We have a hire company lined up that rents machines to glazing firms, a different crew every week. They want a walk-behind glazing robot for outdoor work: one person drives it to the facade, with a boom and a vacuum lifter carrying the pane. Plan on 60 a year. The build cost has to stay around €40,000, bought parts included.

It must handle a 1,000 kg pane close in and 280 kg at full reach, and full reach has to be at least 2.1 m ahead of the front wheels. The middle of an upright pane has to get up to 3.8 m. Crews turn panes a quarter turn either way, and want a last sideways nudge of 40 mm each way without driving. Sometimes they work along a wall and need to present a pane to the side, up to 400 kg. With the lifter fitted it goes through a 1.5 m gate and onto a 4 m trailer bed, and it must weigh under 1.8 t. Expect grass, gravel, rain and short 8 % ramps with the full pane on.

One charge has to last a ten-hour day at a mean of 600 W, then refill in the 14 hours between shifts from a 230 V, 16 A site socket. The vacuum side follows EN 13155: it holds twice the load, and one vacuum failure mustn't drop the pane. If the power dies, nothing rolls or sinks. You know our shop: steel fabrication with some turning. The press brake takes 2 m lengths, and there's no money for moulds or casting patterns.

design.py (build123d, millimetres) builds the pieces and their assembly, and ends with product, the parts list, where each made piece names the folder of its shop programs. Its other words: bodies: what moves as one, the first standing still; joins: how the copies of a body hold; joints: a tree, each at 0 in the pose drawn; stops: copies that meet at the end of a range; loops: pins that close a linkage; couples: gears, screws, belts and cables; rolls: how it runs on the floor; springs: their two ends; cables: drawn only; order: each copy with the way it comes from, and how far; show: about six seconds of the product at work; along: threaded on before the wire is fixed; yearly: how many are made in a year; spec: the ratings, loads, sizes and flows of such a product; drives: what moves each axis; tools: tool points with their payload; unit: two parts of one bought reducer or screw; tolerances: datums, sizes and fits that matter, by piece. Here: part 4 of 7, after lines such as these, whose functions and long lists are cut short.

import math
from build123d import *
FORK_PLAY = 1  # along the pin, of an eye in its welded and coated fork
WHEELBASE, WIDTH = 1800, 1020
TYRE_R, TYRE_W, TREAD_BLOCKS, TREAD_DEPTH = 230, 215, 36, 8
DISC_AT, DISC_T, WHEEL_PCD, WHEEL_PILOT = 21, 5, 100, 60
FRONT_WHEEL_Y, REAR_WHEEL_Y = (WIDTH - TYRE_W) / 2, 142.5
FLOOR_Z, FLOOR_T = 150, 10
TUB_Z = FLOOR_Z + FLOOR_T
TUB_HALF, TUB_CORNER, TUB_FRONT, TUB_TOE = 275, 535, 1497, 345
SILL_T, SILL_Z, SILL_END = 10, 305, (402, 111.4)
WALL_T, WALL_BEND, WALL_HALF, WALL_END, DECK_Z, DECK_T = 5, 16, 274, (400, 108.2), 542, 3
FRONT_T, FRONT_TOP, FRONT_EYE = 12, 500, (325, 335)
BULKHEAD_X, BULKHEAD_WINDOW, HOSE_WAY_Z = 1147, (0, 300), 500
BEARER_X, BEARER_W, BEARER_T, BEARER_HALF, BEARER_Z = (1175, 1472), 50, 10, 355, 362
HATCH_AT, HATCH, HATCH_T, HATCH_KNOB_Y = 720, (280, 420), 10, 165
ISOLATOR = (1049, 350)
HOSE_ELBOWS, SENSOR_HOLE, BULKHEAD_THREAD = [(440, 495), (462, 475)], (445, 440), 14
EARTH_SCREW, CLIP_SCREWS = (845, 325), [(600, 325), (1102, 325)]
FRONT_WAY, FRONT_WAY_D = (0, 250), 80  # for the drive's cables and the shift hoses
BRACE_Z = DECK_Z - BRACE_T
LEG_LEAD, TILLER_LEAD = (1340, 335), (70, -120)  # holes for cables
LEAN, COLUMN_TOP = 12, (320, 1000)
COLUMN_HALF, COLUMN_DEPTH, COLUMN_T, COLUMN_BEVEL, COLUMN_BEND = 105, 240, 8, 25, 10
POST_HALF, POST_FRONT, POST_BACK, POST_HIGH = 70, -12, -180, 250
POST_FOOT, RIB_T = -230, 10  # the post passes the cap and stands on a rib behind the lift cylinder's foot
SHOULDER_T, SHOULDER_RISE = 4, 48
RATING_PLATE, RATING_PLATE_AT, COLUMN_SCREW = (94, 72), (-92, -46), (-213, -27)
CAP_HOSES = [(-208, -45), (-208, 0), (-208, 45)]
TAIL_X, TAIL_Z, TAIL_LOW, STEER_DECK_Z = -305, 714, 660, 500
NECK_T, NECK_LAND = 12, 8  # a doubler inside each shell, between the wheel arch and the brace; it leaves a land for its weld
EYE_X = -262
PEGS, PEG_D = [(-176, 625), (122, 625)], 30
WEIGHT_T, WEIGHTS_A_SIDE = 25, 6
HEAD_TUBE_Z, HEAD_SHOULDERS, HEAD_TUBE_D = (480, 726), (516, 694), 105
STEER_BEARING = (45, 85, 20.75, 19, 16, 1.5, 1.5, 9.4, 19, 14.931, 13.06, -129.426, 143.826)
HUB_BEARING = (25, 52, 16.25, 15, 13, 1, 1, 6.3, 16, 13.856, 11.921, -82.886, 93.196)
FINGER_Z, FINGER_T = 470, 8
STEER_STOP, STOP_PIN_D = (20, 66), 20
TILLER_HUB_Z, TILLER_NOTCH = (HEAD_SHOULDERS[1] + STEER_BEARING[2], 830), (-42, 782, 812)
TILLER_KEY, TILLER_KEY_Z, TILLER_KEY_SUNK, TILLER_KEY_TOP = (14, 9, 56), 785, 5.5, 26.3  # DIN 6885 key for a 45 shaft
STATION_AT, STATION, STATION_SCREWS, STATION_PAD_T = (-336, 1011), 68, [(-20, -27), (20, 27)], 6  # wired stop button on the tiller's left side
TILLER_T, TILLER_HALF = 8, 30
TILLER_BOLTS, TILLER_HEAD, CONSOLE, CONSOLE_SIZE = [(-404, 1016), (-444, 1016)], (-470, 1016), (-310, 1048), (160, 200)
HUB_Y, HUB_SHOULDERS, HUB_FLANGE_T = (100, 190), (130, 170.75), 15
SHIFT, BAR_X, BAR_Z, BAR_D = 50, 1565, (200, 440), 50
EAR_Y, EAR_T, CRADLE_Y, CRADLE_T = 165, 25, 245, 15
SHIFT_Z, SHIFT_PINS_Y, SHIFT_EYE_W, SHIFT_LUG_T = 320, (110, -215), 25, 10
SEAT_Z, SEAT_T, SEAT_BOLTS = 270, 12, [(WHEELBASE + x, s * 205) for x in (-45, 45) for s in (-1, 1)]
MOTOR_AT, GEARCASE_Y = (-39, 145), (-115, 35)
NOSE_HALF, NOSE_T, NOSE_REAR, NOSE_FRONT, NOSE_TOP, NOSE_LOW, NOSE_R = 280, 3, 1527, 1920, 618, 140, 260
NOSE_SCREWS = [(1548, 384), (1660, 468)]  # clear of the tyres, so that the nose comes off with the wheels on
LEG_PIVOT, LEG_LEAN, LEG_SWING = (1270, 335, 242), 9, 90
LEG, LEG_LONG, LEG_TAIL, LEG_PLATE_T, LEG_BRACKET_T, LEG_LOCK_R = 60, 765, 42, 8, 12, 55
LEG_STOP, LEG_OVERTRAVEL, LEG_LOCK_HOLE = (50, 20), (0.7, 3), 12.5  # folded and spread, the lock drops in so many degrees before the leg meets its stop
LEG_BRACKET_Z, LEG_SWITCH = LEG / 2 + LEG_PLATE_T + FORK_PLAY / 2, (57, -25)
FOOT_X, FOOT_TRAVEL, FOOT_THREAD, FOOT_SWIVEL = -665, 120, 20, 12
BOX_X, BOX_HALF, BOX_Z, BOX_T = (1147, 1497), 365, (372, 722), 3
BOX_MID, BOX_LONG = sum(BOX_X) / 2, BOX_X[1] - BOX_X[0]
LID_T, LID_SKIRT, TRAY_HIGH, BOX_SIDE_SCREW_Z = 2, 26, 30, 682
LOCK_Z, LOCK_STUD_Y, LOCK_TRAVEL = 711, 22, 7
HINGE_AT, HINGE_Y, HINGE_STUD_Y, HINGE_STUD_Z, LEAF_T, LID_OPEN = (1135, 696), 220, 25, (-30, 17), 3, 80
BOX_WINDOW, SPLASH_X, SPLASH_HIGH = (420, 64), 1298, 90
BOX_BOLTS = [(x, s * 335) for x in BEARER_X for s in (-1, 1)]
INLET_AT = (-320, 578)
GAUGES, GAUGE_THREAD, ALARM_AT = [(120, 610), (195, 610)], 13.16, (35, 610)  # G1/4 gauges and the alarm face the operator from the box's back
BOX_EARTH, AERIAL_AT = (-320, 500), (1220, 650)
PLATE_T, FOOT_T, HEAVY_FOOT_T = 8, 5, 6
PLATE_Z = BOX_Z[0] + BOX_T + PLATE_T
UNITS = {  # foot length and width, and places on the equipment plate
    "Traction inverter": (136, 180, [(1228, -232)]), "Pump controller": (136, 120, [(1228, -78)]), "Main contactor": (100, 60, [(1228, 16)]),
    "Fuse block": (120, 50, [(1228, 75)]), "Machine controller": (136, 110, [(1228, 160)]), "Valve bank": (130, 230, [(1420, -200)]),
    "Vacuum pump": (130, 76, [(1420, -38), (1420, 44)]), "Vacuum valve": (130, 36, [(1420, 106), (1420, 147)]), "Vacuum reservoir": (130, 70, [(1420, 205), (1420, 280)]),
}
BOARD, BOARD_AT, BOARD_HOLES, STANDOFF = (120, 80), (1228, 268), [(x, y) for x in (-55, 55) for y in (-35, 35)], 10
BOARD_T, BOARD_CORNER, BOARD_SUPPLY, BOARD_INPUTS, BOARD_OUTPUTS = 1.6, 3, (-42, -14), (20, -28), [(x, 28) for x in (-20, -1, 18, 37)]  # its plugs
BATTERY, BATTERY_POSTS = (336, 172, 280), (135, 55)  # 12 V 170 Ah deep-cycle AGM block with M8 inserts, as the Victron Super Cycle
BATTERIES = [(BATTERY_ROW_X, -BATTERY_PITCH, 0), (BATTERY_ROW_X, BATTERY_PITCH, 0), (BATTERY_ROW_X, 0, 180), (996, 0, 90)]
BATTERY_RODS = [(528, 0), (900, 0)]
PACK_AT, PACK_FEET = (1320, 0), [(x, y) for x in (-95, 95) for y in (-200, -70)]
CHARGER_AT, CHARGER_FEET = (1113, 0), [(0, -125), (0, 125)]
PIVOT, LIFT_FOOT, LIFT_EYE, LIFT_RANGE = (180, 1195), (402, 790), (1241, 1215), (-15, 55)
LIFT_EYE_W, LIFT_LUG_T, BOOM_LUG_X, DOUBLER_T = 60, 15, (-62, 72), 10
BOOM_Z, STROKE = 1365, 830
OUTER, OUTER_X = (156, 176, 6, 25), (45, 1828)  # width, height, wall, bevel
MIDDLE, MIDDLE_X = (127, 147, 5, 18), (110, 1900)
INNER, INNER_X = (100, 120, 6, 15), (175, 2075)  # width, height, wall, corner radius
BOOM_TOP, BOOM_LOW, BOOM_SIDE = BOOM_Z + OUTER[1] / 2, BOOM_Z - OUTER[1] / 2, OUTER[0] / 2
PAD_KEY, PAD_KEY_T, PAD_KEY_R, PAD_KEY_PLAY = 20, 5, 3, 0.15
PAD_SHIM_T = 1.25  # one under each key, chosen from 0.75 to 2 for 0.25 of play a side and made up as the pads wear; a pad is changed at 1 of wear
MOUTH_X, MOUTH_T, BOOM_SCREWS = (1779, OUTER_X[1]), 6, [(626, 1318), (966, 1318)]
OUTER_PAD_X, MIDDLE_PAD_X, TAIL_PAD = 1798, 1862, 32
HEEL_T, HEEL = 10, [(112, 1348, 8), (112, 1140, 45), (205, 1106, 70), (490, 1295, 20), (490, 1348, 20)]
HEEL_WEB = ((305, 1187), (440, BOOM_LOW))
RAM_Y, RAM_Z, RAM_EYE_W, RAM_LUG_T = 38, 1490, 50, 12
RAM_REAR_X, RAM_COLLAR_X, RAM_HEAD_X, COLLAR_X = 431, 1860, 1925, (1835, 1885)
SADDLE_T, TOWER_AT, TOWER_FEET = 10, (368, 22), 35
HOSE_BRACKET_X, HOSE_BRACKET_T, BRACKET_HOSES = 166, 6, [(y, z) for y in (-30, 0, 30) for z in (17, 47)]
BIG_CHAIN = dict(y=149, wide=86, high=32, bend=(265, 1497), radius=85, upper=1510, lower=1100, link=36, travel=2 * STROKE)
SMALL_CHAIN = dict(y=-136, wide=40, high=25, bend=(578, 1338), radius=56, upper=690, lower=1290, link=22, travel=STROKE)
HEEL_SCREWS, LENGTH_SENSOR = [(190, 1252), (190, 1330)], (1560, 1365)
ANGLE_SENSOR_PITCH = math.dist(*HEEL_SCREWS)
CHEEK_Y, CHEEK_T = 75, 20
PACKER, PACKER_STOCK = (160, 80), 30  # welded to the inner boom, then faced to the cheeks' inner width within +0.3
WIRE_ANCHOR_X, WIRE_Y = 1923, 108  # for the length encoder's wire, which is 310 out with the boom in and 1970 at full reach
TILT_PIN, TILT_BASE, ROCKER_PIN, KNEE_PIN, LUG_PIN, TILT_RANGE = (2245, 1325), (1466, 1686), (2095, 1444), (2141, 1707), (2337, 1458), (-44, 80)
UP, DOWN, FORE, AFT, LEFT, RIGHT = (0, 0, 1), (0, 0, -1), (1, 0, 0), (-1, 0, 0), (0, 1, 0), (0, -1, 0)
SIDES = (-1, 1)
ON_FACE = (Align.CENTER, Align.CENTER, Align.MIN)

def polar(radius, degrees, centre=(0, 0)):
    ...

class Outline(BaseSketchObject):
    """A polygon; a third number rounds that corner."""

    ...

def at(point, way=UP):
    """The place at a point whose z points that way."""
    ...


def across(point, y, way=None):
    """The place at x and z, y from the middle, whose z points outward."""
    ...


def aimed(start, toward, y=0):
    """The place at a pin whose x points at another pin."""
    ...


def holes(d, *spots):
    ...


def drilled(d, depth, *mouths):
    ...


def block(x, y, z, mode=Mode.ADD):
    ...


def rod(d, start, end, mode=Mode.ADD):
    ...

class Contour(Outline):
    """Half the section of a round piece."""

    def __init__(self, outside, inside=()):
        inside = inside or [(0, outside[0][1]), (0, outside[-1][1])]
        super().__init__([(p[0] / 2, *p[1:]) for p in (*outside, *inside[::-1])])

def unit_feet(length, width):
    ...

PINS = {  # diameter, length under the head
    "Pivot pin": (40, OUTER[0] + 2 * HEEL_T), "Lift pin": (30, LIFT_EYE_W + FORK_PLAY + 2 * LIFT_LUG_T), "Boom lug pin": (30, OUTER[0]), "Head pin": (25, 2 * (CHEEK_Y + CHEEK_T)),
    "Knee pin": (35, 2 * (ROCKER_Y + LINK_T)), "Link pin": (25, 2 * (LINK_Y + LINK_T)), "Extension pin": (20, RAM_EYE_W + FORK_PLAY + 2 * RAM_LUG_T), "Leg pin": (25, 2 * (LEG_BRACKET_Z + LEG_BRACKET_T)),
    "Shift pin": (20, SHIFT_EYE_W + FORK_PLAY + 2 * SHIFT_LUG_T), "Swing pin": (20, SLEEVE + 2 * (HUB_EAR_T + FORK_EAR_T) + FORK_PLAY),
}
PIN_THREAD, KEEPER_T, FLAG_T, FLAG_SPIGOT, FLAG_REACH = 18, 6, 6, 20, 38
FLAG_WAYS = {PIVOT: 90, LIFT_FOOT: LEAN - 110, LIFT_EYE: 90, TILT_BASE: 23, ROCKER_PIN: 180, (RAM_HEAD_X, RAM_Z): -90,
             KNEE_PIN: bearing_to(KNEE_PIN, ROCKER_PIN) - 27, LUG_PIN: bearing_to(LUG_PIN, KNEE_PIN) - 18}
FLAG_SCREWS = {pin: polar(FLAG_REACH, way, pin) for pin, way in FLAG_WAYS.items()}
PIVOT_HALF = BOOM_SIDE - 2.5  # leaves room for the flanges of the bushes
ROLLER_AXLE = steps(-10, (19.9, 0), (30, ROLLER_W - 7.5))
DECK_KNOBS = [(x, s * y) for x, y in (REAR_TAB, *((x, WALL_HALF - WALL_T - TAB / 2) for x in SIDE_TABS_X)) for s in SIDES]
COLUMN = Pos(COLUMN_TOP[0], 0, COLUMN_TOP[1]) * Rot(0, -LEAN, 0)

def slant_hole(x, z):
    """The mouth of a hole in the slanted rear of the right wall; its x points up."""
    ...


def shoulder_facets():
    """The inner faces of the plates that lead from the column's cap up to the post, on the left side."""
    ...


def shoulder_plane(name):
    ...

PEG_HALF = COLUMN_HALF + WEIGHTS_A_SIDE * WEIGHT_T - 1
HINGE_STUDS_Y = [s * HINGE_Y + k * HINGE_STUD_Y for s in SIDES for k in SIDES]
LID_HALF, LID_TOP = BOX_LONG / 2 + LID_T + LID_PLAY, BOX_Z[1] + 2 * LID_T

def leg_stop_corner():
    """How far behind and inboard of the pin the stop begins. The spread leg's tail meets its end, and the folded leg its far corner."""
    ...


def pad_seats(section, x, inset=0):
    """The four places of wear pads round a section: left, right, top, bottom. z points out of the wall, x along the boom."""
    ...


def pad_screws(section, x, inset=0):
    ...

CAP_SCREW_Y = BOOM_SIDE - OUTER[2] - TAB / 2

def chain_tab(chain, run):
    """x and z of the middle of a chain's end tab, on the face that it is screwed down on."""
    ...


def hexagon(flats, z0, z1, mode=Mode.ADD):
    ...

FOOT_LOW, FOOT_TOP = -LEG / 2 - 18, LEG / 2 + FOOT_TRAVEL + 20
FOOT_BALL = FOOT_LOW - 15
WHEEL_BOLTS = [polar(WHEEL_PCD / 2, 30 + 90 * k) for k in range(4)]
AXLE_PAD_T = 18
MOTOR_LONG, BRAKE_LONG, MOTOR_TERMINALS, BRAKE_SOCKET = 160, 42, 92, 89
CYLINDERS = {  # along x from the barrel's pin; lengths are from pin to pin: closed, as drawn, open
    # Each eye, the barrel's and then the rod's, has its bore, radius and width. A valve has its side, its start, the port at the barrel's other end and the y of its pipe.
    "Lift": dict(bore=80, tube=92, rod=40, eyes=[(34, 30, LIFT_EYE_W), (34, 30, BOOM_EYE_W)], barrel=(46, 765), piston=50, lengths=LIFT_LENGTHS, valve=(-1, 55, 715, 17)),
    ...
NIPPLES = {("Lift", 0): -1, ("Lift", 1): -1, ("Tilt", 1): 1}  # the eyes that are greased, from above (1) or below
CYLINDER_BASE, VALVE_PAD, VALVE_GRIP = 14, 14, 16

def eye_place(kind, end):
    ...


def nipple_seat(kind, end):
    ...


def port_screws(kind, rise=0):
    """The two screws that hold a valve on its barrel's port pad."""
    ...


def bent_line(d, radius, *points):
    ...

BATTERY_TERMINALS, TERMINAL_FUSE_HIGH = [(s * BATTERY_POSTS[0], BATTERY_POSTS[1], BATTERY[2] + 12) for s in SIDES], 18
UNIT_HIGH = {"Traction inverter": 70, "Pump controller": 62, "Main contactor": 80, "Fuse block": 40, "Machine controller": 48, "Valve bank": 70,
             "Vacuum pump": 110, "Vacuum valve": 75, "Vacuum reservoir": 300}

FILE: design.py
def make_box_unit(name):
    """A unit on the equipment plate: its foot with two holes, and its body."""
    (length, width, _), high = UNITS[name], UNIT_HIGH[name]
    half = length / 2 - 16
    with BuildPart() as unit:
        Box(length, width, FOOT_T, align=ON_FACE)
        if name == "Vacuum reservoir":
            with BuildSketch(Plane.XZ):
                Contour([(width, FOOT_T), (width, high - 14, 24), (16, high - 14), (16, high)])
            revolve(axis=Axis.Z)
        elif name == "Vacuum pump":
            rod(width - 8, (-half, 0, width / 2), (half, 0, width / 2))
            block((-half, -2), (-32, 32), (FOOT_T, high))
        else:
            block((-half, half), (4 - width / 2, width / 2 - 4), (FOOT_T, high))
        if name == "Valve bank":
            for y in range(-84, 85, 42):
                block((-half + 8, half - 8), (y - 19, y + 19), (high, high + 45))
                for x in (-22, 22):
                    rod(34, (x, y, high + 45), (x, y, high + 100))
        if name in ("Traction inverter", "Pump controller"):
            for y in range(-40, 41, 20):
                rod(12, (25, y, high), (25, y, high + 10))
        if name in ("Traction inverter", "Pump controller", "Machine controller"):
            block((-40, -15), (-30, 30), (high, high + 14))
        if name in ("Main contactor", "Fuse block", "Vacuum valve"):
            for x in (-20, 20):
                rod(16, (x, 0, high), (x, 0, high + 12))
        drilled(6.6, FOOT_T, *((x, y, FOOT_T) for x, y in unit_feet(length, width)))
    return unit.part


def make_wall_unit():
    with BuildPart() as unit:
        block((-55, 55), (0, 38), (-60, 25))
        fillet(unit.edges().filter_by(Axis.Y), 8)
        rod(14, (0, 20, -72), (0, 20, -60))
        drilled(8, 12, at((0, 0, 0), RIGHT))
    return unit.part


def make_aerial():
    with BuildPart() as aerial:
        with BuildSketch(Plane.XZ):
            Contour([(12, -12), (12, 0), (70, 0), (66, 16, 6)])
        revolve(axis=Axis.Z)
    return aerial.part


def make_inlet_base():
    with BuildPart() as base:
        block((-30, 0), (-35, 35), (-46, 46))
        fillet(base.edges().filter_by(Axis.X), 6)
        drilled(5, 12, *(at((0, 0, s * 35), FORE) for s in SIDES))
    return base.part


def make_inlet_sleeve():
    with BuildPart() as sleeve:
        with BuildSketch(Plane.XZ):
            Outline([(-30, 44), (-42, 44), (-66, -20), (-30, -34)])
        extrude(amount=29, both=True)
        rod(52, (-46, 0, -14), (-68, 0, -70))
        drilled(44, 36, at((-68, 0, -70), (-22, 0, -56)))
        block((-30, 0), (-40, 40), (-90, 60), Mode.SUBTRACT)
    return sleeve.part


def collared_stem(top, mode=Mode.ADD):
    """The square, collared stem by which a key or button stays in its switch."""
    x, y, z = top
    block((x - 4, x + 4), (y - 4, y + 4), (z - 10, z), mode)
    rod(14, (x, y, z - 14), (x, y, z - 10), mode=mode)


def make_isolator_body():
    with BuildPart() as body:
        with BuildSketch():
            SlotOverall(74, 44)
            holes(5.5, (-29, 0), (29, 0))
        extrude(amount=5)
        rod(39, (0, 0, -48), (0, 0, 0))
        rod(26, (0, 0, 5), (0, 0, 20))
        collared_stem((0, 0, 20), Mode.SUBTRACT)
    return body.part


def make_isolator_key():
    with BuildPart() as key:
        with BuildSketch(Plane.YZ):
            Outline([(-12, 20), (12, 20), (40, 36, 4), (40, 48, 4), (-16, 48, 6)])
        extrude(amount=4, both=True)
        collared_stem((0, 0, 20))
    return key.part


TOWER_LENSES = (58, 96, 134)


def make_signal_tower():
    with BuildPart() as tower:
        with BuildSketch():
            SlotOverall(2 * TOWER_FEET + 18, 44)
            holes(5.5, *((s * TOWER_FEET, 0) for s in SIDES))
        extrude(amount=5)
        with BuildSketch(Plane.XZ):
            seats = [p for z in TOWER_LENSES for p in ((52, z), (30, z), (30, z + 27), (52, z + 27))]
            Contour([(30, 5), (30, 30), (52, 44), *seats, (52, 236, 4)])
        revolve(axis=Axis.Z)
    return tower.part


def make_tower_lens():
    with BuildPart() as lens:
        with BuildSketch():
            Circle(26)
            holes(30, (0, 0))
        extrude(amount=27)
    return lens.part


def make_angle_sensor():
    pitch = ANGLE_SENSOR_PITCH
    with BuildPart() as sensor:
        block((-22, 22), (0, 5), (-pitch / 2 - 8, pitch / 2 + 8))
        block((-22, 22), (5, 30), (-28, 28))
        drilled(5.5, 5, *(at((0, 5, s * pitch / 2), LEFT) for s in SIDES))
    return sensor.part


def make_length_sensor():
    with BuildPart() as sensor:
        block((-55, 55), (0, FOOT_T), (-40, 40))
        rod(72, (0, FOOT_T, 0), (0, 60, 0))
        rod(12, (0, WIRE_Y - BOOM_SIDE, 0), (56, WIRE_Y - BOOM_SIDE, 0))
        drilled(5.5, FOOT_T, *(at((x, FOOT_T, z), LEFT) for x, z in unit_feet(110, 80)))
    return sensor.part


SWITCH_HIGH = 24


def make_proximity_switch(plate):
    """Its face is set 1 back from the far side of the plate."""
    with BuildPart() as switch:
        rod(12, (0, 0, 1 - plate), (0, 0, SWITCH_HIGH))
        hexagon(17, 0, 4)
    return switch.part


STATION_WALL, STATION_SEAM, STATION_HIGH, STATION_GLAND = 2.5, 27, 53, (0, STATION / 2 + 22, 13.5)


def make_station_base():
    """With its cable gland."""
    with BuildPart() as base:
        with BuildSketch():
            RectangleRounded(STATION, STATION, 5)
            holes(4.5, *STATION_SCREWS)
        extrude(amount=STATION_SEAM)
        rod(24, (0, STATION / 2, STATION_GLAND[2]), STATION_GLAND)
        with BuildSketch(Plane.XY.offset(STATION_WALL)):
            RectangleRounded(STATION - 2 * STATION_WALL, STATION - 2 * STATION_WALL, 3)
        extrude(amount=STATION_SEAM, mode=Mode.SUBTRACT)
    return base.part


def make_station_lid():
    with BuildPart() as lid:
        with BuildSketch(Plane.XY.offset(STATION_SEAM)):
            RectangleRounded(STATION, STATION, 5)
        extrude(amount=STATION_HIGH - STATION_SEAM)
        fillet(lid.edges().group_by(Axis.Z)[-1], 2)
        with BuildSketch(Plane.XY.offset(STATION_SEAM)):
            RectangleRounded(STATION - 2 * STATION_WALL, STATION - 2 * STATION_WALL, 3)
        extrude(amount=STATION_HIGH - STATION_SEAM - STATION_WALL, mode=Mode.SUBTRACT)
        rod(29.5, (0, 0, STATION_HIGH - 9), (0, 0, STATION_HIGH + 11))
        collared_stem((0, 0, STATION_HIGH + 11), Mode.SUBTRACT)
    return lid.part


def make_station_head():
    with BuildPart() as head:
        with BuildSketch(Plane.XZ):
            Contour([(18, 0), (18, 9), (40, 9), (40, 28, 9)])
        revolve(axis=Axis.Z)
        collared_stem((0, 0, 0))
    return head.part


def make_tiller_head():
    """x runs forward to the tang that lies between the tiller plates."""
    with BuildPart() as head:
        for x, wide, high, z in ((0, 72, 62, 0), (-40, 100, 68, 0), (-100, 140, 70, -4), (-160, 116, 56, -8)):
            with BuildSketch(Plane.YZ.offset(x)):
                with Locations((0, z)):
                    RectangleRounded(wide, high, 18)
        loft()
        block((-2, 84), (-TILLER_HALF, TILLER_HALF), (-20, 20))
        drilled(11, 2 * TILLER_HALF, *(across((x - TILLER_HEAD[0], 0), TILLER_HALF) for x, _ in TILLER_BOLTS))
    return head.part


def make_tiller_grip():
    with BuildPart() as grips:
        for s in SIDES:
            bent_line(32, 34, (-25, s * 15, -8), (-90, s * 145, -30), (-191, s * 145, -26), (-191, 0, -26))
        add(make_tiller_head(), mode=Mode.SUBTRACT)
    return grips.part


def make_belly_button():
    with BuildPart() as button:
        with BuildSketch(Plane.XZ):
            Outline([(-160, 20), (-160, -8), (-173, -8), (-177, 2), (-217, 2, 6), (-217, 26, 12)])
        extrude(amount=44, both=True)
        for s in SIDES:
            with BuildSketch(Plane.XZ.offset(-s * 44)):
                Outline([(-162, 24, 5), (-162, -6, 4), (-174, -4, 3), (-191, 20, 4)])
            extrude(amount=-s * 38)
    return button.part


STOP_BUTTON = (-22, 58, 78)


def make_console_case():
    long, wide = CONSOLE_SIZE
    with BuildPart() as case:
        with BuildSketch():
            RectangleRounded(long, wide, 30)
        extrude(amount=54)
        fillet(case.edges().group_by(Axis.Z)[0], 8)
        with BuildSketch(Plane.XY.offset(54)):
            RectangleRounded(long - 12, wide - 12, 24)
        extrude(amount=16)
        with BuildSketch(Plane.XY.offset(70)):
            RectangleRounded(long - 6, wide - 6, 27)
        extrude(amount=8)
        collared_stem(STOP_BUTTON, Mode.SUBTRACT)
        with BuildSketch(Plane.XZ):
            Outline([(28, 78), (70, 78), (88, 140, 4), (52, 140, 4)])
        extrude(amount=72, both=True)
        for s in SIDES:
            bent_line(14, 34, (-66, s * 76, 74), (-52, s * 84, 132), (96, s * 84, 140), (96, 0, 140))
        for y in (-52, -14, 24):
            with Locations((-16, y, 78)):
                Cone(16, 6, 22, align=ON_FACE)
            rod(14, (-16, y, 98), (-16, y, 126))
    return case.part


def make_console_band():
    long, wide = CONSOLE_SIZE
    with BuildPart() as band:
        with BuildSketch(Plane.XY.offset(54)):
            RectangleRounded(long + 2, wide + 2, 31)
            RectangleRounded(long - 12, wide - 12, 24, mode=Mode.SUBTRACT)
        extrude(amount=16)
    return band.part


def make_stop_button():
    with BuildPart() as button:
        with BuildSketch(Plane.XZ):
            Contour([(20, 0), (20, 14), (32, 14), (32, 26, 6)])
        revolve(axis=Axis.Z)
        collared_stem((0, 0, 0))
    return button.part


def make_tray_mat():
    with BuildPart() as mat:
        with BuildSketch():
            RectangleRounded(BOX_LONG - 70, 2 * BOX_HALF - 90, 6)
        extrude(amount=8)
        with BuildSketch(Plane.XY.offset(8)):
            with GridLocations(54, 57, 5, 11):
                Rectangle(42, 44)
        extrude(amount=-5, mode=Mode.SUBTRACT)
    return mat.part


# ---------------------------------------------------------------- where each copy stands, in the order of assembly

PLACES, BODIES, JOINS, BODY_OF = {}, {"chassis": []}, [], {}
HERE, OUTBOARD = Location(), "outboard"


def new_copy(name, place, body):
    PLACES.setdefault(name, []).append(place)
    copy = f"{name}-{len(PLACES[name])}"
    BODIES.setdefault(body, []).append(copy)
    BODY_OF[copy] = body
    return copy


def nearest(name, place):
    """The copy of a piece that stands nearest to a place; a copy's own name stands for itself."""
    if name in BODY_OF:
        return name
    return f"{name}-{1 + min(range(len(PLACES[name])), key=lambda k: (PLACES[name][k].position - place.position).length)}"


def axis_of(place):
    return [round(v, 5) + 0.0 for v in Plane(place).z_dir]


class Bench:
    """Steps of assembly, for the machine itself or for a group that is built aside."""

    def __init__(self, name, body):
        self.name, self.body, self.steps = name, body, []

    def put(self, name, *places, way=None, travel=150, body=None, route=None, **joins):
        """Copies of one piece; each comes along its own z unless a way or a route is given. A word such as weld names what it is joined to."""
        copies, moves = [], {}
        for place in places:
            copies.append(new_copy(name, place, body or self.body))
            direction = (0, math.copysign(1, place.position.Y), 0) if way is OUTBOARD else way or axis_of(place)
            moves.setdefault(tuple(direction), []).append(copies[-1])
            for kind, others in joins.items():
                JOINS.extend([copies[-1], nearest(other, place), kind] for other in ([others] if isinstance(others, str) else others))
        self.steps += [{"put": together, **(route or {"from": list(direction), "travel": travel})} for direction, together in moves.items()]
        return copies

    def unit(self, way, travel, *parts, **joins):
        """The parts of one bought unit, each as name, place and body. Its first part may be joined."""
        copies = [new_copy(name, place, body or self.body) for name, place, body in parts]
        JOINS.extend([copies[0], nearest(other, parts[0][1]), kind] for kind, other in joins.items())
        self.steps.append({"put": copies, "from": list(way), "travel": travel})
        return copies

    def fit(self, group, way, travel=200):
        self.steps += [{"group": group.name, "steps": group.steps}, {"put": ["@" + group.name], "from": list(way), "travel": travel}]

    def keeper(self, end, large=False, body=None, travel=25):
        self.put("Keeper large" if large else "Keeper small", end, travel=travel, body=body)
        self.put("Keeper screw", end * Pos(0, 0, KEEPER_T - 0.04), travel=travel, body=body)

    def pin(self, name, middle, body=None, travel=25):
        """A pin about a place whose z points to its keeper."""
        d, length = PINS[name]
        self.put(name, middle * Pos(0, 0, -length / 2), way=[-v for v in axis_of(middle)], travel=length + 10, body=body)
        self.keeper(middle * Pos(0, 0, length / 2), d > 25, body, travel)

    def flagged_pin(self, name, point, body):
        """A pin that comes from the left with its flag welded on."""
        d, length = PINS[name]
        root, turn = near_side(point, length / 2), math.radians(FLAG_WAYS[point])
        pin = Bench(f"{name.lower()} {len(PLACES.get(name, [])) + 1}", body)
        pin.put("Pin flag", Plane(root.position, (math.cos(turn), 0, math.sin(turn)), LEFT).location, weld=pin.put(name, root))
        self.fit(pin, LEFT, length + 10)
        self.put("Cap screw M8, thread lock", across(FLAG_SCREWS[point], length / 2 + FLAG_T), travel=25, body=body)
        self.keeper(near_side(point, -length / 2), d > 25, body)

    def bearing(self, name, place, cup_body, cone_body):
        self.unit(axis_of(place), 60, (f"{name} bearing cup", place, cup_body), (f"{name} bearing cone", place, cone_body), press=self.housing)

    def bulkhead_fitting(self, name, place, wall, *nut_moves):
        nut = place * at((0, 0, -wall), DOWN)
        self.put(name, place, travel=35)
        self.put("Bulkhead nut", nut, route={"path": [[25 * v for v in axis_of(nut)], *nut_moves]})

    def studded(self, sheet, thickness, *places):
        """Clinch studs, at places on the sheet's outer face."""
        self.put("Clinch stud", *(p * Pos(0, 0, -thickness) for p in places), way=[-v for v in axis_of(places[0])], travel=20, press=sheet)

    def wheel(self, hub, centre, body):
        place = hub * Pos(0, 0, centre)
        self.unit(axis_of(hub), 260, ("Rim", place, body), ("Tyre", place, body))
        self.put("Wheel bolt", *(place * Pos(*p, DISC_AT + DISC_T) for p in WHEEL_BOLTS), body=body, travel=120)


def valved_cylinder(kind, name, valve, place, bushes=(), bodies=None, more=()):
    """A cylinder with its valve screwed on and its eyes bushed, as a group."""
    bodies = bodies or (f"{kind.lower()} barrel", f"{kind.lower()} rod")
    group = Bench(name, bodies[0])
    parts = group.unit(UP, 100, (f"{name} barrel", place, None), (f"{name} rod", place, bodies[1]), *more)
    group.put(valve, place, way=axis_of(place * port_screws(kind)[0]))
    group.put("Port screw", *(place * p for p in port_screws(kind, VALVE_GRIP)))
    for end, bush in enumerate(bushes):
        half = CYLINDERS[kind]["eyes"][end][2] / 2
        group.put(bush, *(place * eye_place(kind, end) * across((0, 0), s * half) for s in SIDES), travel=40, body=bodies[end], press=parts[end])
        if (kind, end) in NIPPLES:
            group.put("Grease nipple", place * nipple_seat(kind, end), travel=15, body=bodies[end])
    return group


def pair(y, x=0, z=0):
    return [Pos(x, s * y, z) for s in SIDES]


def flipped_pair(x, y, z):
    """A left-hand piece, and the same piece turned over for the right."""
    return [Pos(x, -y, z) * Rot(180, 0, 0), Pos(x, y, z)]


def near_side(point, y=0):
    return across(point, y, RIGHT)


def wheel_place(x, s):
    return Pos(x, 0, TYRE_R) * Rot(-90 * s, 0, 0)


def leg_place(s):
    return Pos(LEG_PIVOT[0], s * LEG_PIVOT[1], LEG_PIVOT[2]) * Rot(-s * LEG_LEAN, 0, 0)


def handed(s, x, z):
    """A flat leg piece is drawn for the right, and turned over for the left."""
    return leg_place(s) * Pos(x, 0, z) * Rot(90 + 90 * s, 0, 0)


NAMED_SIDES = (("right", -1), ("left", 1))
COLUMN_UP, COLUMN_FORE, COLUMN_AFT = ([x, 0, z] for x, z in (polar(1, LEAN + 90), polar(1, LEAN), polar(1, LEAN + 180)))
machine = Bench("machine", "chassis")

# The chassis is MAG-welded in a jig, then line-bored and powder coated.
machine.put("Tub floor", Pos(0, 0, FLOOR_Z))
shells = machine.put("Column shell right", COLUMN, way=RIGHT, weld="Tub floor") + machine.put("Column shell left", COLUMN, way=LEFT, weld=["Tub floor", "Column shell right"])
necks = [machine.put("Neck doubler", Pos(0, s * (COLUMN_HALF - COLUMN_T - NECK_T / 2), 0), route={"path": [[0, -s * 30, 0], [-800, 0, 0]]}, weld=shell)[0] for shell, s in zip(shells, SIDES)]
machine.put("Toe plate", Pos(TUB_TOE, 0, TUB_Z), way=AFT, weld=[*shells, *necks])
machine.put("Steering deck", Pos(0, 0, STEER_DECK_Z), way=DOWN, travel=60, weld=shells)
machine.put("Column back", COLUMN * Pos(-COLUMN_DEPTH, 0, 0), way=COLUMN_UP, travel=500, weld=shells)
machine.put("Steering stop pin", *pair(STEER_STOP[1], STEER_STOP[0], FINGER_Z), way=DOWN, weld="Steering deck")
machine.put("Tail plate", Pos(TAIL_X, 0, TAIL_LOW), way=AFT, weld=shells)
for x, z in PEGS:
    machine.put("Weight peg", near_side((x, z)), travel=330, weld=shells)
machine.put("Rear deck", Pos(0, 0, TAIL_Z), way=AFT, travel=500, weld=shells)
machine.put("Head tube", HERE, travel=300, weld=["Steering deck", "Rear deck"])
machine.put("Lifting eye", Pos(EYE_X, 0, TAIL_Z + COLUMN_T), weld="Rear deck")
mast = Bench("mast", "chassis")
mast.put("Column rib", COLUMN * Pos(0, 0, POST_FOOT), weld=shells)
posts = mast.put("Post shell right", COLUMN, way=RIGHT, weld="Column rib") + mast.put("Post shell left", COLUMN, way=LEFT, weld=["Column rib", "Post shell right"])

mast.put("Post back", COLUMN * Pos(POST_BACK, 0, POST_FOOT), way=COLUMN_AFT, weld=posts)
mast.put("Column cap", COLUMN, travel=320, weld=[*shells, *posts, "Post back"])
mast.put("Pivot boss", near_side(PIVOT), travel=170, weld=posts)
for name in shoulder_facets():
    left = shoulder_plane(name)
    origin, x_dir, z_dir = (Vector(v.X, -v.Y, v.Z) for v in (left.origin + left.z_dir * SHOULDER_T, left.x_dir, left.z_dir))
    mast.put(name, COLUMN * left.location, travel=60, weld=[posts[1], "Column cap"])
    if name != "Front shoulder":  # the same plate, turned over
        mast.put(name, COLUMN * Plane(origin, x_dir, -z_dir).location, way=axis_of(COLUMN * at((0, 0, 0), z_dir)), travel=60, weld=[posts[0], "Column cap"])
machine.fit(mast, COLUMN_UP, 270)
knees = [machine.put("Column knee", Pos(0, s * (COLUMN_HALF - COLUMN_T / 2), 0), way=FORE, weld=["Tub floor", shell, neck])[0] for shell, neck, s in zip(shells, necks, SIDES)]
LIFT_LUG_Y = (LIFT_EYE_W + FORK_PLAY + LIFT_LUG_T) / 2
for shell, s in zip(shells, SIDES):
    machine.put("Lift foot lug", COLUMN * Pos(0, s * LIFT_LUG_Y, 0), way=COLUMN_FORE, weld=shell)
sills = [machine.put("Tub sill", place, way=(0, s, 0), weld=["Tub floor", shell])[0] for place, shell, s in zip(flipped_pair(0, 0, (TUB_Z + SILL_Z) / 2), shells, SIDES)]
machine.put("Front wall", Pos(TUB_FRONT, 0, 0), way=FORE, weld=["Tub floor", *sills])
machine.put("Bulkhead", Pos(BULKHEAD_X, 0, 0), travel=200, weld=["Tub floor", *sills])
walls = [machine.put(f"Tub wall {side}", Pos(0, 0, SILL_Z), way=(0, s, 0), weld=[sill, knee, "Bulkhead", "Front wall"])[0] for (side, s), sill, knee in zip(NAMED_SIDES, sills, knees)]
machine.put("Tub brace", Pos(0, 0, BRACE_Z), travel=40, weld=[*walls, *knees, *necks, *shells])
bearers = machine.put("Box bearer", *(Pos(x, 0, BEARER_Z) for x in BEARER_X), travel=200, weld=walls)
JOINS.append([bearers[1], "Front wall-1", "weld"])
STOP_BEHIND, STOP_INBOARD = (corner + size / 2 for corner, size in zip(leg_stop_corner(), LEG_STOP))
for wall, sill, s in zip(walls, sills, SIDES):
    machine.put("Bearer gusset", Pos(BEARER_X[0] - 18, s * WALL_HALF, BEARER_Z) * Rot(0, 0, 90 - 90 * s), way=OUTBOARD, weld=[wall, bearers[0]])
    machine.put("Deck tab", *(Pos(x, y, DECK_Z) * Rot(0, 0, 90 - 90 * s) for x, y in DECK_KNOBS[2 + (s > 0)::2]), weld=wall)
    machine.put("Roller guard", flipped_pair(0, 0, SILL_Z - 4)[s > 0], way=(0, s, 0), weld=sill)
    machine.put("Leg bracket low", handed(s, 0, -LEG_BRACKET_Z - LEG_BRACKET_T / 2), way=OUTBOARD, weld=sill)
    machine.put("Leg stop", leg_place(s) * Pos(-STOP_BEHIND, -s * STOP_INBOARD, 0), way=OUTBOARD, weld="Leg bracket low")
    machine.put("Leg bracket top", handed(s, 0, LEG_BRACKET_Z + LEG_BRACKET_T / 2), way=axis_of(leg_place(s)), travel=30, weld=[sill, "Leg stop"])
SHIFT_LUG_Z = (SHIFT_EYE_W + FORK_PLAY + SHIFT_LUG_T) / 2
machine.put("Shift ear", *pair(EAR_Y + EAR_T / 2, BAR_X, sum(BAR_Z) / 2), way=FORE, weld="Front wall")
machine.put("Shift lug", *(Pos(BAR_X, SHIFT_PINS_Y[0], SHIFT_Z + s * SHIFT_LUG_Z) for s in SIDES), way=FORE, weld="Front wall")
machine.put("Pivot bush", *(across(PIVOT, s * PIVOT_HALF) for s in SIDES), travel=40, press="Pivot boss")
machine.put("Shift bush", *(across((BAR_X, z), s * (EAR_Y + EAR_T)) for s in SIDES for z in BAR_Z), travel=40, press="Shift ear")
machine.put("Hose ferrule", *(COLUMN * Pos(u, y, COLUMN_T) for u, y in CAP_HOSES), travel=30, glue="Column cap")  # bedded in polyurethane, which keeps the rain out
for x, z in HOSE_ELBOWS:
    machine.bulkhead_fitting("Bulkhead elbow", slant_hole(x, z), WALL_T, [120, 0, 0], [0, 0, 200])
machine.put("Front grommet", at((TUB_FRONT + FRONT_T, *FRONT_WAY), FORE), travel=25, snap="Front wall")
machine.put("Cable grommet", slant_hole(*SENSOR_HOLE), travel=20, snap="Tub wall right")
machine.put("Column grommet", COLUMN * at((-COLUMN_DEPTH, *TILLER_LEAD), AFT), travel=20, snap="Column back")
for wall, s in zip(walls, SIDES):
    machine.put("Cable grommet", across(LEG_LEAD, s * WALL_HALF), travel=20, snap=wall)
machine.put("Earth screw", across(EARTH_SCREW, -WALL_HALF), travel=20)  # the earth screws' seats are masked from the coat
machine.put("Lock nut M5", across(EARTH_SCREW, WALL_T - WALL_HALF, LEFT), travel=20)
machine.put("Clip screw", *(across(p, -WALL_HALF) for p in CLIP_SCREWS), COLUMN * across(COLUMN_SCREW, -COLUMN_HALF), travel=20)
machine.put("Rating plate", COLUMN * Plane((RATING_PLATE_AT[0], -COLUMN_HALF, RATING_PLATE_AT[1]), FORE, RIGHT).location, travel=20, glue="Column shell right")

# Steering
machine.housing = "Head tube"
machine.bearing("Low steering", at((0, 0, HEAD_SHOULDERS[0]), DOWN), "chassis", "steering")
machine.bearing("Steering", at((0, 0, HEAD_SHOULDERS[1]), UP), "chassis", "steering")
machine.put("Low steering seal", at((0, 0, HEAD_TUBE_Z[0] + 10), DOWN), travel=40, press="Head tube")
machine.put("Steering seal", at((0, 0, HEAD_TUBE_Z[1] - 9), UP), travel=40, press="Head tube")
post = Bench("steering post", "steering")
post.put("Steering post", Rot(0, 0, 180))
post.put("Steering finger", Pos(0, 0, FINGER_Z), way=DOWN, travel=70, weld="Steering post")  # against the collar, and welded from below
post.put("Steering stem", Pos(0, 0, TYRE_R), way=DOWN, travel=40, weld="Steering post")
post.put("Stub axle", *(wheel_place(0, s) for s in SIDES), weld="Steering stem")
machine.fit(post, DOWN, 400)
for side, s in NAMED_SIDES:
    axle, wheel = wheel_place(0, s), f"{side} rear wheel"
    hub = Bench(f"{side} rear hub", wheel)
    hub.housing = hub.put("Rear hub", axle)[0]
    hub.bearing("Inner hub", axle * at((0, 0, HUB_SHOULDERS[0]), DOWN), wheel, "steering")
    hub.bearing("Hub", axle * at((0, 0, HUB_SHOULDERS[1]), UP), wheel, "steering")
    hub.put("Hub seal", axle * at((0, 0, HUB_Y[0] + 9), DOWN), travel=30, press=hub.housing)
    machine.fit(hub, (0, s, 0))
    end = axle * Pos(0, 0, HUB_SHOULDERS[1] + HUB_BEARING[2])
    machine.put("Hub shims", end, body="steering")
    machine.put("Hub washer", end, body="steering")
    machine.put("Hub bolt, thread lock", end * Pos(0, 0, KEEPER_T), body="steering")
    machine.put("Hub cap", axle * Pos(0, 0, HUB_Y[1]), body=wheel, travel=30, press=hub.housing)
    machine.wheel(axle, REAR_WHEEL_Y, wheel)
tiller = Bench("tiller", "steering")
tiller.put("Tiller hub", HERE)
tiller.put("Tiller plate", Pos(0, -TILLER_HALF - TILLER_T / 2, 0), way=RIGHT, weld="Tiller hub")
tiller.put("Tiller web", HERE, way=LEFT, weld="Tiller plate")
tiller.put("Tiller plate", Pos(0, TILLER_HALF + TILLER_T / 2, 0), way=LEFT, weld=["Tiller hub", "Tiller web"])
tiller.put("Console cradle", Pos(CONSOLE[0], 0, CONSOLE[1]), weld=["Tiller plate-1", "Tiller plate-2"])
STATION_PLACE = Plane((STATION_AT[0], TILLER_HALF + TILLER_T + STATION_PAD_T, STATION_AT[1]), UP, LEFT).location
tiller.put("Station pad", STATION_PLACE, weld="Tiller plate-2")
tiller.put("Stop station base", STATION_PLACE)
tiller.put("Station screw", *(STATION_PLACE * Pos(x, y, STATION_WALL) for x, y in STATION_SCREWS))
tiller.unit(LEFT, 60, ("Stop station lid", STATION_PLACE, None), ("Stop station head", STATION_PLACE * Pos(0, 0, STATION_HIGH + 11), None))
head = Pos(TILLER_HEAD[0], 0, TILLER_HEAD[1])
tiller.unit(AFT, 150, *((name, head, None) for name in ("Tiller head", "Tiller grip", "Belly button")))
tiller.put("Tiller bolt", *(near_side(p, -TILLER_HALF - TILLER_T) for p in TILLER_BOLTS))
tiller.put("Lock nut M10", *(across(p, TILLER_HALF + TILLER_T) for p in TILLER_BOLTS))
machine.put("Tiller key", Plane((STEER_BEARING[0] / 2 - TILLER_KEY_SUNK, 0, TILLER_KEY_Z), UP, FORE).location, travel=20, body="steering")
machine.fit(tiller, UP, 120)
machine.put("Steering shims", Pos(0, 0, TILLER_HUB_Z[1]), body="steering", travel=40)
machine.put("End washer", Pos(0, 0, TILLER_HUB_Z[1]), body="steering", travel=40)
machine.put("End bolt, thread lock", Pos(0, 0, TILLER_HUB_Z[1] + KEEPER_T), body="steering", travel=40)
console = Pos(CONSOLE[0], 0, CONSOLE[1] + 3)
machine.unit(UP, 100, ("Radio console", console, "steering"), ("Console band", console, "steering"), ("Emergency stop button", console * Pos(STOP_BUTTON), "steering"), rests="Console cradle")

# Side shift, drive axle and nose
SHIFT_CYLINDER = Plane((BAR_X, SHIFT_PINS_Y[0], SHIFT_Z), RIGHT, FORE).location
machine.unit(FORE, 150, ("Shift cylinder barrel", SHIFT_CYLINDER, "shift barrel"), ("Shift cylinder rod", SHIFT_CYLINDER * Pos(SHIFT, 0, 0), "shift rod"))
machine.pin("Shift pin", at((BAR_X, SHIFT_PINS_Y[0], SHIFT_Z), DOWN))
cradle = Bench("cradle", "cradle")
cradle.put("Cradle side", Pos(0, -CRADLE_Y - CRADLE_T / 2, 0))
cradle.put("Cradle lug", *(Pos(BAR_X, SHIFT_PINS_Y[1], SHIFT_Z + s * SHIFT_LUG_Z) for s in SIDES), way=LEFT, weld="Cradle side")
ties = cradle.put("Cradle tie", Pos(1655, 0, 156), Pos(1660, 0, 472), way=LEFT, weld="Cradle side")
cradle.put("Cradle side", Pos(0, CRADLE_Y + CRADLE_T / 2, 0), way=LEFT, weld=ties)
cradle.put("Axle seat", *(Pos(WHEELBASE, s * SEAT_BOLTS[1][1], SEAT_Z) * Rot(0, 0, 90 - 90 * s) for s in SIDES), way=FORE, weld="Cradle side")
cradle.put("Nose spacer", *(across(p, s * (CRADLE_Y + CRADLE_T)) for s in SIDES for p in NOSE_SCREWS), weld="Cradle side")
machine.fit(cradle, FORE)
machine.pin("Shift pin", at((BAR_X, SHIFT_PINS_Y[1], SHIFT_Z), DOWN), "cradle", 160)
machine.put("Shift bar", *(near_side((BAR_X, z)) for z in BAR_Z), travel=560, body="cradle")
ends = [across((BAR_X, z), s * (CRADLE_Y + CRADLE_T)) for s in SIDES for z in BAR_Z]
machine.put("End washer", *ends, body="cradle")
machine.put("End bolt, thread lock", *(p * Pos(0, 0, KEEPER_T) for p in ends), body="cradle")
MOTOR = Plane((WHEELBASE + MOTOR_AT[0], GEARCASE_Y[1], TYRE_R + MOTOR_AT[1]), FORE, LEFT).location
machine.unit(FORE, 300, ("Transaxle case", Pos(WHEELBASE, 0, TYRE_R), "cradle"), ("Drive motor", MOTOR, "cradle"), ("Drive brake and encoder", MOTOR * Pos(0, 0, MOTOR_LONG), "cradle"),
             *(("Half shaft", wheel_place(WHEELBASE, s), f"{side} front wheel") for side, s in NAMED_SIDES))
machine.put("Axle bolt", *(at((x, y, SEAT_Z - AXLE_PAD_T), DOWN) for x, y in SEAT_BOLTS), body="cradle")
nose = Bench("nose", "cradle")
nose.put("Nose top", HERE)
nose_sides = nose.put("Nose side", *pair(NOSE_HALF - NOSE_T / 2), way=OUTBOARD, weld="Nose top")
for (side, s), nose_side in zip(NAMED_SIDES, nose_sides):
    nose.put(f"Mudguard {side}", Pos(WHEELBASE, s * NOSE_HALF, TYRE_R), way=OUTBOARD, weld=nose_side)
nose.put("Gearcase guard", Pos(NOSE_FRONT - NOSE_T, -45, NOSE_LOW - 28), way=DOWN, weld="Nose top")
machine.fit(nose, FORE, 450)
machine.put("Button screw M8", *(across(p, s * NOSE_HALF) for s in SIDES for p in NOSE_SCREWS), body="cradle", travel=40)
for side, s in NAMED_SIDES:
    machine.wheel(wheel_place(WHEELBASE, s), FRONT_WHEEL_Y, f"{side} front wheel")

# Support legs and counterweights
for side, s in NAMED_SIDES:
    place, leg = leg_place(s), Bench(f"{side} leg", f"{side} leg")
    up, tip, top = axis_of(place), place * at((-LEG_LONG, 0, 0), AFT), LEG_BRACKET_Z + LEG_BRACKET_T
    tube = leg.put("Leg tube", place)[0]
    for k in SIDES:
        leg.put("Leg quadrant", handed(s, 0, k * (LEG + LEG_PLATE_T) / 2), way=[k * v for v in up], weld=tube)
    leg.put("Foot pad", place * Pos(FOOT_X, 0, -LEG / 2), way=[-v for v in up], weld=tube)
    leg.put("Leg cap", place * Plane((-LEG_LONG, 0, 0), UP, AFT).location, weld=tube)
    leg.put("Roller axle", tip * Pos(0, 0, 10), weld="Leg cap")
    leg.put("Leg roller", tip * Pos(0, 0, 10.5), body=f"{side} roller")
    leg.keeper(tip * Pos(0, 0, 10 + ROLLER_AXLE[-1][1]))
    leg.unit([-v for v in up], 240, ("Screw foot", place * Pos(FOOT_X, 0, 0), f"{side} foot"), ("Foot base", place * Pos(FOOT_X, 0, FOOT_BALL), f"{side} foot base"))
    leg.put("Foot knob", place * Pos(FOOT_X, 0, FOOT_TOP - 20), body=f"{side} foot")
    machine.fit(leg, axis_of(place * Rot(-90 * s, 0, 0)), 140)
    machine.pin("Leg pin", place * Rot(180, 0, 0))
    lock = place * Pos(0, s * LEG_LOCK_R, top)
    machine.unit(up, 40, ("Leg lock body", lock, None), ("Leg lock plunger", lock, f"{side} leg lock"))
    machine.put("Leg switch", place * Pos(LEG_SWITCH[0], s * LEG_SWITCH[1], top), travel=30)  # the quadrant's edge reaches it 3 degrees before the lock drops in
    for k in range(WEIGHTS_A_SIDE):
        machine.put("Counterweight", Pos(0, s * (COLUMN_HALF + (k + 0.5) * WEIGHT_T), 0), way=OUTBOARD)
    machine.put("Weight washer", *(across(p, s * (PEG_HALF + 1)) for p in PEGS))
    machine.put("End bolt, thread lock", *(across(p, s * (PEG_HALF + 1 + KEEPER_T)) for p in PEGS))

# Batteries, power pack and equipment box
tipped = {"turn": {"at": [0, SILL_T - TUB_HALF, TUB_Z + 8], "axis": list(FORE), "angle": 60}, "path": [[0, 130, 0], [0, 0, 400]]}  # past the deck's tabs and the brace's arms
machine.put("Battery frame", Pos(0, 0, TUB_Z), route=tipped, glue="Tub floor")
for x, y, turn in BATTERIES:  # the outer two go down in the middle and slide out under the brace's arms
    machine.put("Battery", Pos(x, y, TUB_Z) * Rot(0, 0, turn), travel=400, route={"path": [[0, -y, 0], [0, 0, 400]]} if y else None)
machine.put("Terminal fuse", *(p * Pos(BATTERY_TERMINALS[1]) for p in PLACES["Battery"][:2]), travel=40)
machine.put("Battery rod", *(Pos(x, y, FLOOR_Z + 311) for x, y in BATTERY_RODS), travel=400)
machine.put("Battery clamp", Pos(0, 0, TUB_Z + BATTERY[2]), travel=120)
machine.put("Lock nut M8", *(Pos(x, y, TUB_Z + BATTERY[2] + 5) for x, y in BATTERY_RODS), travel=120)
machine.put("Charger", Pos(*CHARGER_AT, TUB_Z), travel=400)
machine.put("Power pack", Pos(*PACK_AT, TUB_Z), travel=400)
machine.put("Cap screw M8, thread lock", *(Pos(a[0] + x, a[1] + y, TUB_Z + HEAVY_FOOT_T) for a, feet in ((CHARGER_AT, CHARGER_FEET), (PACK_AT, PACK_FEET)) for x, y in feet), travel=400)
isolator = Plane((ISOLATOR[0], -WALL_HALF, ISOLATOR[1]), FORE, RIGHT).location
machine.unit(RIGHT, 80, ("Isolator switch", isolator, None), ("Isolator key", isolator, None))
machine.put("Button screw M5", *(isolator * Pos(s * 29, 0, 5) for s in SIDES), travel=60)
deck = Bench("deck cover", "chassis")
deck.put("Deck cover", Pos(0, 0, DECK_Z))
deck.put("Clinch nut", *(at((HATCH_AT, s * HATCH_KNOB_Y, DECK_Z), DOWN) for s in SIDES), press="Deck cover")
deck.put("Deck hatch", Pos(HATCH_AT, 0, DECK_Z + DECK_T))
deck.put("Hatch knob", *pair(HATCH_KNOB_Y, HATCH_AT, DECK_Z + DECK_T + HATCH_T))
machine.fit(deck, (1, 0, 1), 250)
machine.put("Deck knob", *(Pos(x, y, DECK_Z + DECK_T) for x, y in DECK_KNOBS), travel=60)
box, BOX = Bench("equipment box", "chassis"), Pos(BOX_MID, 0, BOX_Z[0])
box.put("Box shell", BOX)
plate = Bench("equipment plate", "chassis")
plate.put("Equipment plate", BOX * Pos(0, 0, BOX_T))
plate.put("Splash wall", Pos(SPLASH_X, 0, PLATE_Z), weld="Equipment plate")
box.fit(plate, UP, 400)
for name, s in (("Box back", -1), ("Box front", 1)):
    box.put(name, Pos(BOX_MID + s * (BOX_LONG - BOX_T) / 2, 0, 0), way=(s, 0, 0), weld="Box shell")
box.put("Window guard", Pos(BOX_X[0] + BOX_T, 0, HOSE_WAY_Z), way=FORE, travel=30, glue="Box back")
wall_studs = [at((BOX_X[0], y, HINGE_AT[1] + HINGE_STUD_Z[0]), AFT) for y in HINGE_STUDS_Y]
box.studded("Box back", BOX_T, *wall_studs)
for name, (length, width, spots) in UNITS.items():
    box.put(name, *(Pos(x, y, PLATE_Z) for x, y in spots), travel=400)
    box.put("Unit screw", *(Pos(x + dx, y + dy, PLATE_Z + FOOT_T) for x, y in spots for dx, dy in unit_feet(length, width)), travel=400)
corners = [Pos(BOARD_AT[0] + x, BOARD_AT[1] + y, PLATE_Z) for x, y in BOARD_HOLES]
box.put("Board standoff", *corners, travel=400)
box.put("Driver board", Pos(*BOARD_AT, PLATE_Z + STANDOFF), travel=400)
box.put("Board screw", *(p * Pos(0, 0, STANDOFF + BOARD_T) for p in corners), travel=400)
for name, s in (("Radio receiver", -1), ("Telematics unit", 1)):
    box.put(name, Pos(BOX_MID, s * (BOX_HALF - BOX_T), BOX_SIDE_SCREW_Z) * Rot(0, 0, 90 + 90 * s))
    box.put("Button screw M8", across((BOX_MID, BOX_SIDE_SCREW_Z), s * BOX_HALF))
box.put("Aerial", across(AERIAL_AT, BOX_HALF), travel=30)
box.put("Aerial nut", across(AERIAL_AT, BOX_HALF - BOX_T, RIGHT), travel=30)
box.put("Earth screw", at((BOX_X[0], *BOX_EARTH), AFT), travel=30)
box.put("Lock nut M5", at((BOX_X[0] + BOX_T, *BOX_EARTH), FORE), travel=30)
inlet = Pos(BOX_X[0], *INLET_AT)
box.unit(AFT, 60, ("Charging inlet base", inlet, None), ("Charging inlet sleeve", inlet, None))
alarm = Pos(BOX_X[0], *ALARM_AT)
box.put("Vacuum alarm", alarm, way=AFT, travel=60)
box.put("Cap screw M5", *(unit * at((BOX_T, 0, s * 35), FORE) for unit in (inlet, alarm) for s in SIDES), travel=40)
for y, z in GAUGES:
    gauge = Plane((BOX_X[0], y, z), RIGHT, AFT).location
    box.unit(AFT, 40, ("Vacuum gauge", gauge, None), ("Gauge dial", gauge, None))
    box.put("Gauge tee", Plane((BOX_X[0] + BOX_T, y, z), UP, FORE).location, travel=20)
machine.fit(box, UP, 400)
machine.put("Box bolt", *(Pos(x, y, PLATE_Z) for x, y in BOX_BOLTS), travel=400)
lid = Bench("lid", "lid")
lid.put("Box lid", Pos(BOX_MID, 0, LID_TOP) * Rot(180, 0, 0))
lid.put("Lid tray", Pos(BOX_MID, 0, LID_TOP), weld="Box lid")  # spot welds
lid.put("Lid gasket", Pos(BOX_MID, 0, LID_TOP - LID_T), way=DOWN, glue="Box lid")
lid.put("Tray mat", Pos(BOX_MID, 0, LID_TOP + LID_T), glue="Lid tray")
LOCK = Plane((BOX_MID + LID_HALF, 0, LOCK_Z), LEFT, FORE).location
skirt_studs = [at((BOX_MID - LID_HALF, y, HINGE_AT[1] + HINGE_STUD_Z[1]), AFT) for y in HINGE_STUDS_Y]
lock_studs = [LOCK * Pos(s * LOCK_STUD_Y, 0, 0) for s in SIDES]
lid.studded("Box lid", LID_T, *skirt_studs)
lid.studded("Box lid", LID_T, *lock_studs)
machine.fit(lid, UP, 100)
for place in pair(HINGE_Y, *HINGE_AT):
    machine.unit(AFT, 40, ("Lid hinge base", place, None), ("Lid hinge leaf", place, "lid"))
machine.unit(FORE, 25, ("Lid lock body", LOCK, "lid"), ("Lid lock bolt", LOCK, "lid lock"))
for body, studs in (("chassis", wall_studs), ("lid", skirt_studs + lock_studs)):
    machine.put("Lock nut M5", *(p * Pos(0, 0, LEAF_T) for p in studs), travel=15, body=body)

# The boom is nested on the bench. Each section's mouth pads ride in with the next one, and their keys are then screwed tight from outside; its tail pads' keys are screwed from inside.
# Both come out for new shims with the boom assembled.
BOOM, HEEL_AT = Pos(0, 0, BOOM_Z), Pos(PIVOT[0], 0, PIVOT[1])
RAM_LUG_Y = (RAM_EYE_W + FORK_PLAY + RAM_LUG_T) / 2
inner = Bench("inner boom", "inner boom")
inner.put("Inner boom", BOOM)
inner.put("Cheek packer", *pair((INNER[0] / 2 + CHEEK_Y) / 2, INNER_X[1] - PACKER[0] / 2, BOOM_Z), way=OUTBOARD, weld="Inner boom")
cheeks = inner.put("Cheek", *pair(CHEEK_Y + CHEEK_T / 2, *TILT_PIN), way=OUTBOARD, weld="Cheek packer")
tab_x, tab_z = chain_tab(BIG_CHAIN, "upper")
inner.put("Chain bracket", Pos(tab_x, CHEEK_Y + CHEEK_T, tab_z), way=LEFT, weld=cheeks[1])
inner.put("Wire anchor", Pos(WIRE_ANCHOR_X, WIRE_Y, LENGTH_SENSOR[1]), way=LEFT, weld=cheeks[1])
middle = Bench("middle boom", "middle boom")
halves = middle.put("Middle shell", BOOM * Rot(180, 0, 0), way=RIGHT) + middle.put("Middle shell", BOOM, way=LEFT, weld="Middle shell-1")
middle.put("Tail frame", Pos(MIDDLE_X[0], 0, BOOM_Z), way=AFT, weld=halves)
middle.put("Collar frame", Pos(COLLAR_X[1], 0, BOOM_Z), way=FORE, weld=halves)
middle.put("Collar ear", Pos(RAM_COLLAR_X, -RAM_Y - RAM_LUG_Y, BOOM_Z), way=RIGHT, weld=[halves[0], "Collar frame"])
middle.put("Collar plate", Pos(RAM_COLLAR_X, RAM_Y + RAM_LUG_Y, BOOM_Z), way=LEFT, weld=[halves[1], "Collar frame"])
middle.put("Collar lug", Pos(RAM_COLLAR_X, RAM_LUG_Y - RAM_Y, RAM_Z), weld=[halves[0], "Collar frame"])
boom = Bench("boom", "boom")
outers = boom.put("Outer shell right", BOOM, way=RIGHT) + boom.put("Outer shell left", BOOM, way=LEFT, weld="Outer shell right")
boom.put("Mouth collar", BOOM, way=DOWN, weld=outers)
boom.put("Lug doubler", Pos(LIFT_EYE[0] + sum(BOOM_LUG_X) / 2, 0, BOOM_LOW), way=DOWN, weld=outers)
for shell, s in zip(outers, SIDES):
    boom.put("Heel plate", HEEL_AT * Pos(0, s * (BOOM_SIDE + HEEL_T / 2), 0), way=OUTBOARD, weld=shell)
    boom.put("Lift boom lug", Pos(LIFT_EYE[0], s * (BOOM_SIDE - LIFT_LUG_T / 2), LIFT_EYE[1]), way=DOWN, weld=[shell, "Lug doubler"])
    boom.put("Deck tab", Plane((OUTER_X[0], s * CAP_SCREW_Y, BOOM_Z), (0, 0, s), AFT).location, weld=shell)
boom.put("Heel web", aimed(*HEEL_WEB), way=DOWN, weld=["Heel plate-1", "Heel plate-2"])
boom.put("Saddle", Pos(0, 0, BOOM_TOP), weld=outers)
boom.put("Ram lug", *(Pos(RAM_REAR_X, s * RAM_LUG_Y - RAM_Y, RAM_Z) for s in SIDES), weld="Saddle")
boom.put("Hose bracket", Pos(HOSE_BRACKET_X, 0, BOOM_TOP), weld=outers)
boom.put("Small chain tray", Pos(0, 0, chain_tab(SMALL_CHAIN, "lower")[1]), way=RIGHT, weld=outers[0])
boom.put("Big chain tray", Pos(0, 0, chain_tab(BIG_CHAIN, "lower")[1]), way=LEFT, weld=outers[1])

for section, rear, bench, host, mouth, x in ((INNER, INNER_X[0], inner, middle, MIDDLE, MIDDLE_PAD_X), (MIDDLE, MIDDLE_X[0], middle, boom, OUTER, OUTER_PAD_X)):
    tail = rear + TAIL_PAD
    for screw in (BOOM * p * Rot(180, 0, 0) for p in pad_screws(section, tail, section[2])):
        bench.put("Tail pad screw, thread lock", screw, route={"path": [[30 * v for v in axis_of(screw)], [-100, 0, 0]]})
    bench.put("Pad shim", *(BOOM * p for p in pad_screws(section, tail)))
    bench.put("Pad key", *(BOOM * p for p in pad_screws(section, tail, -PAD_SHIM_T)))
    bench.put("Tail pad", *(BOOM * p for p in pad_seats(section, tail, -PAD_SHIM_T)))
    bench.put("Mouth pad", *(BOOM * p for p in pad_seats(mouth, x, mouth[2] + PAD_SHIM_T)), body=host.body, travel=12)
    bench.put("Pad key", *(BOOM * p for p in pad_screws(mouth, x, mouth[2] + PAD_SHIM_T + PAD_KEY_T)), body=host.body, travel=12)
    bench.put("Pad shim", *(BOOM * p for p in pad_screws(mouth, x, mouth[2] + PAD_SHIM_T)), body=host.body, travel=12)
    host.fit(bench, FORE, 1900)
    host.put("Mouth pad screw", *(BOOM * p for p in pad_screws(mouth, x)), travel=30)
boom.put("Boom cap", Pos(OUTER_X[0], 0, BOOM_Z), way=AFT)
boom.put("Button screw M5", *(at((OUTER_X[0] - 4, s * CAP_SCREW_Y, BOOM_Z), AFT) for s in SIDES))
for y, z in BRACKET_HOSES:
    boom.bulkhead_fitting("Bulkhead union", Plane((HOSE_BRACKET_X + HOSE_BRACKET_T, y, BOOM_TOP + z), UP, FORE).location, HOSE_BRACKET_T)
boom.put("Clip screw", *(across(p, -BOOM_SIDE) for p in BOOM_SCREWS), travel=20)
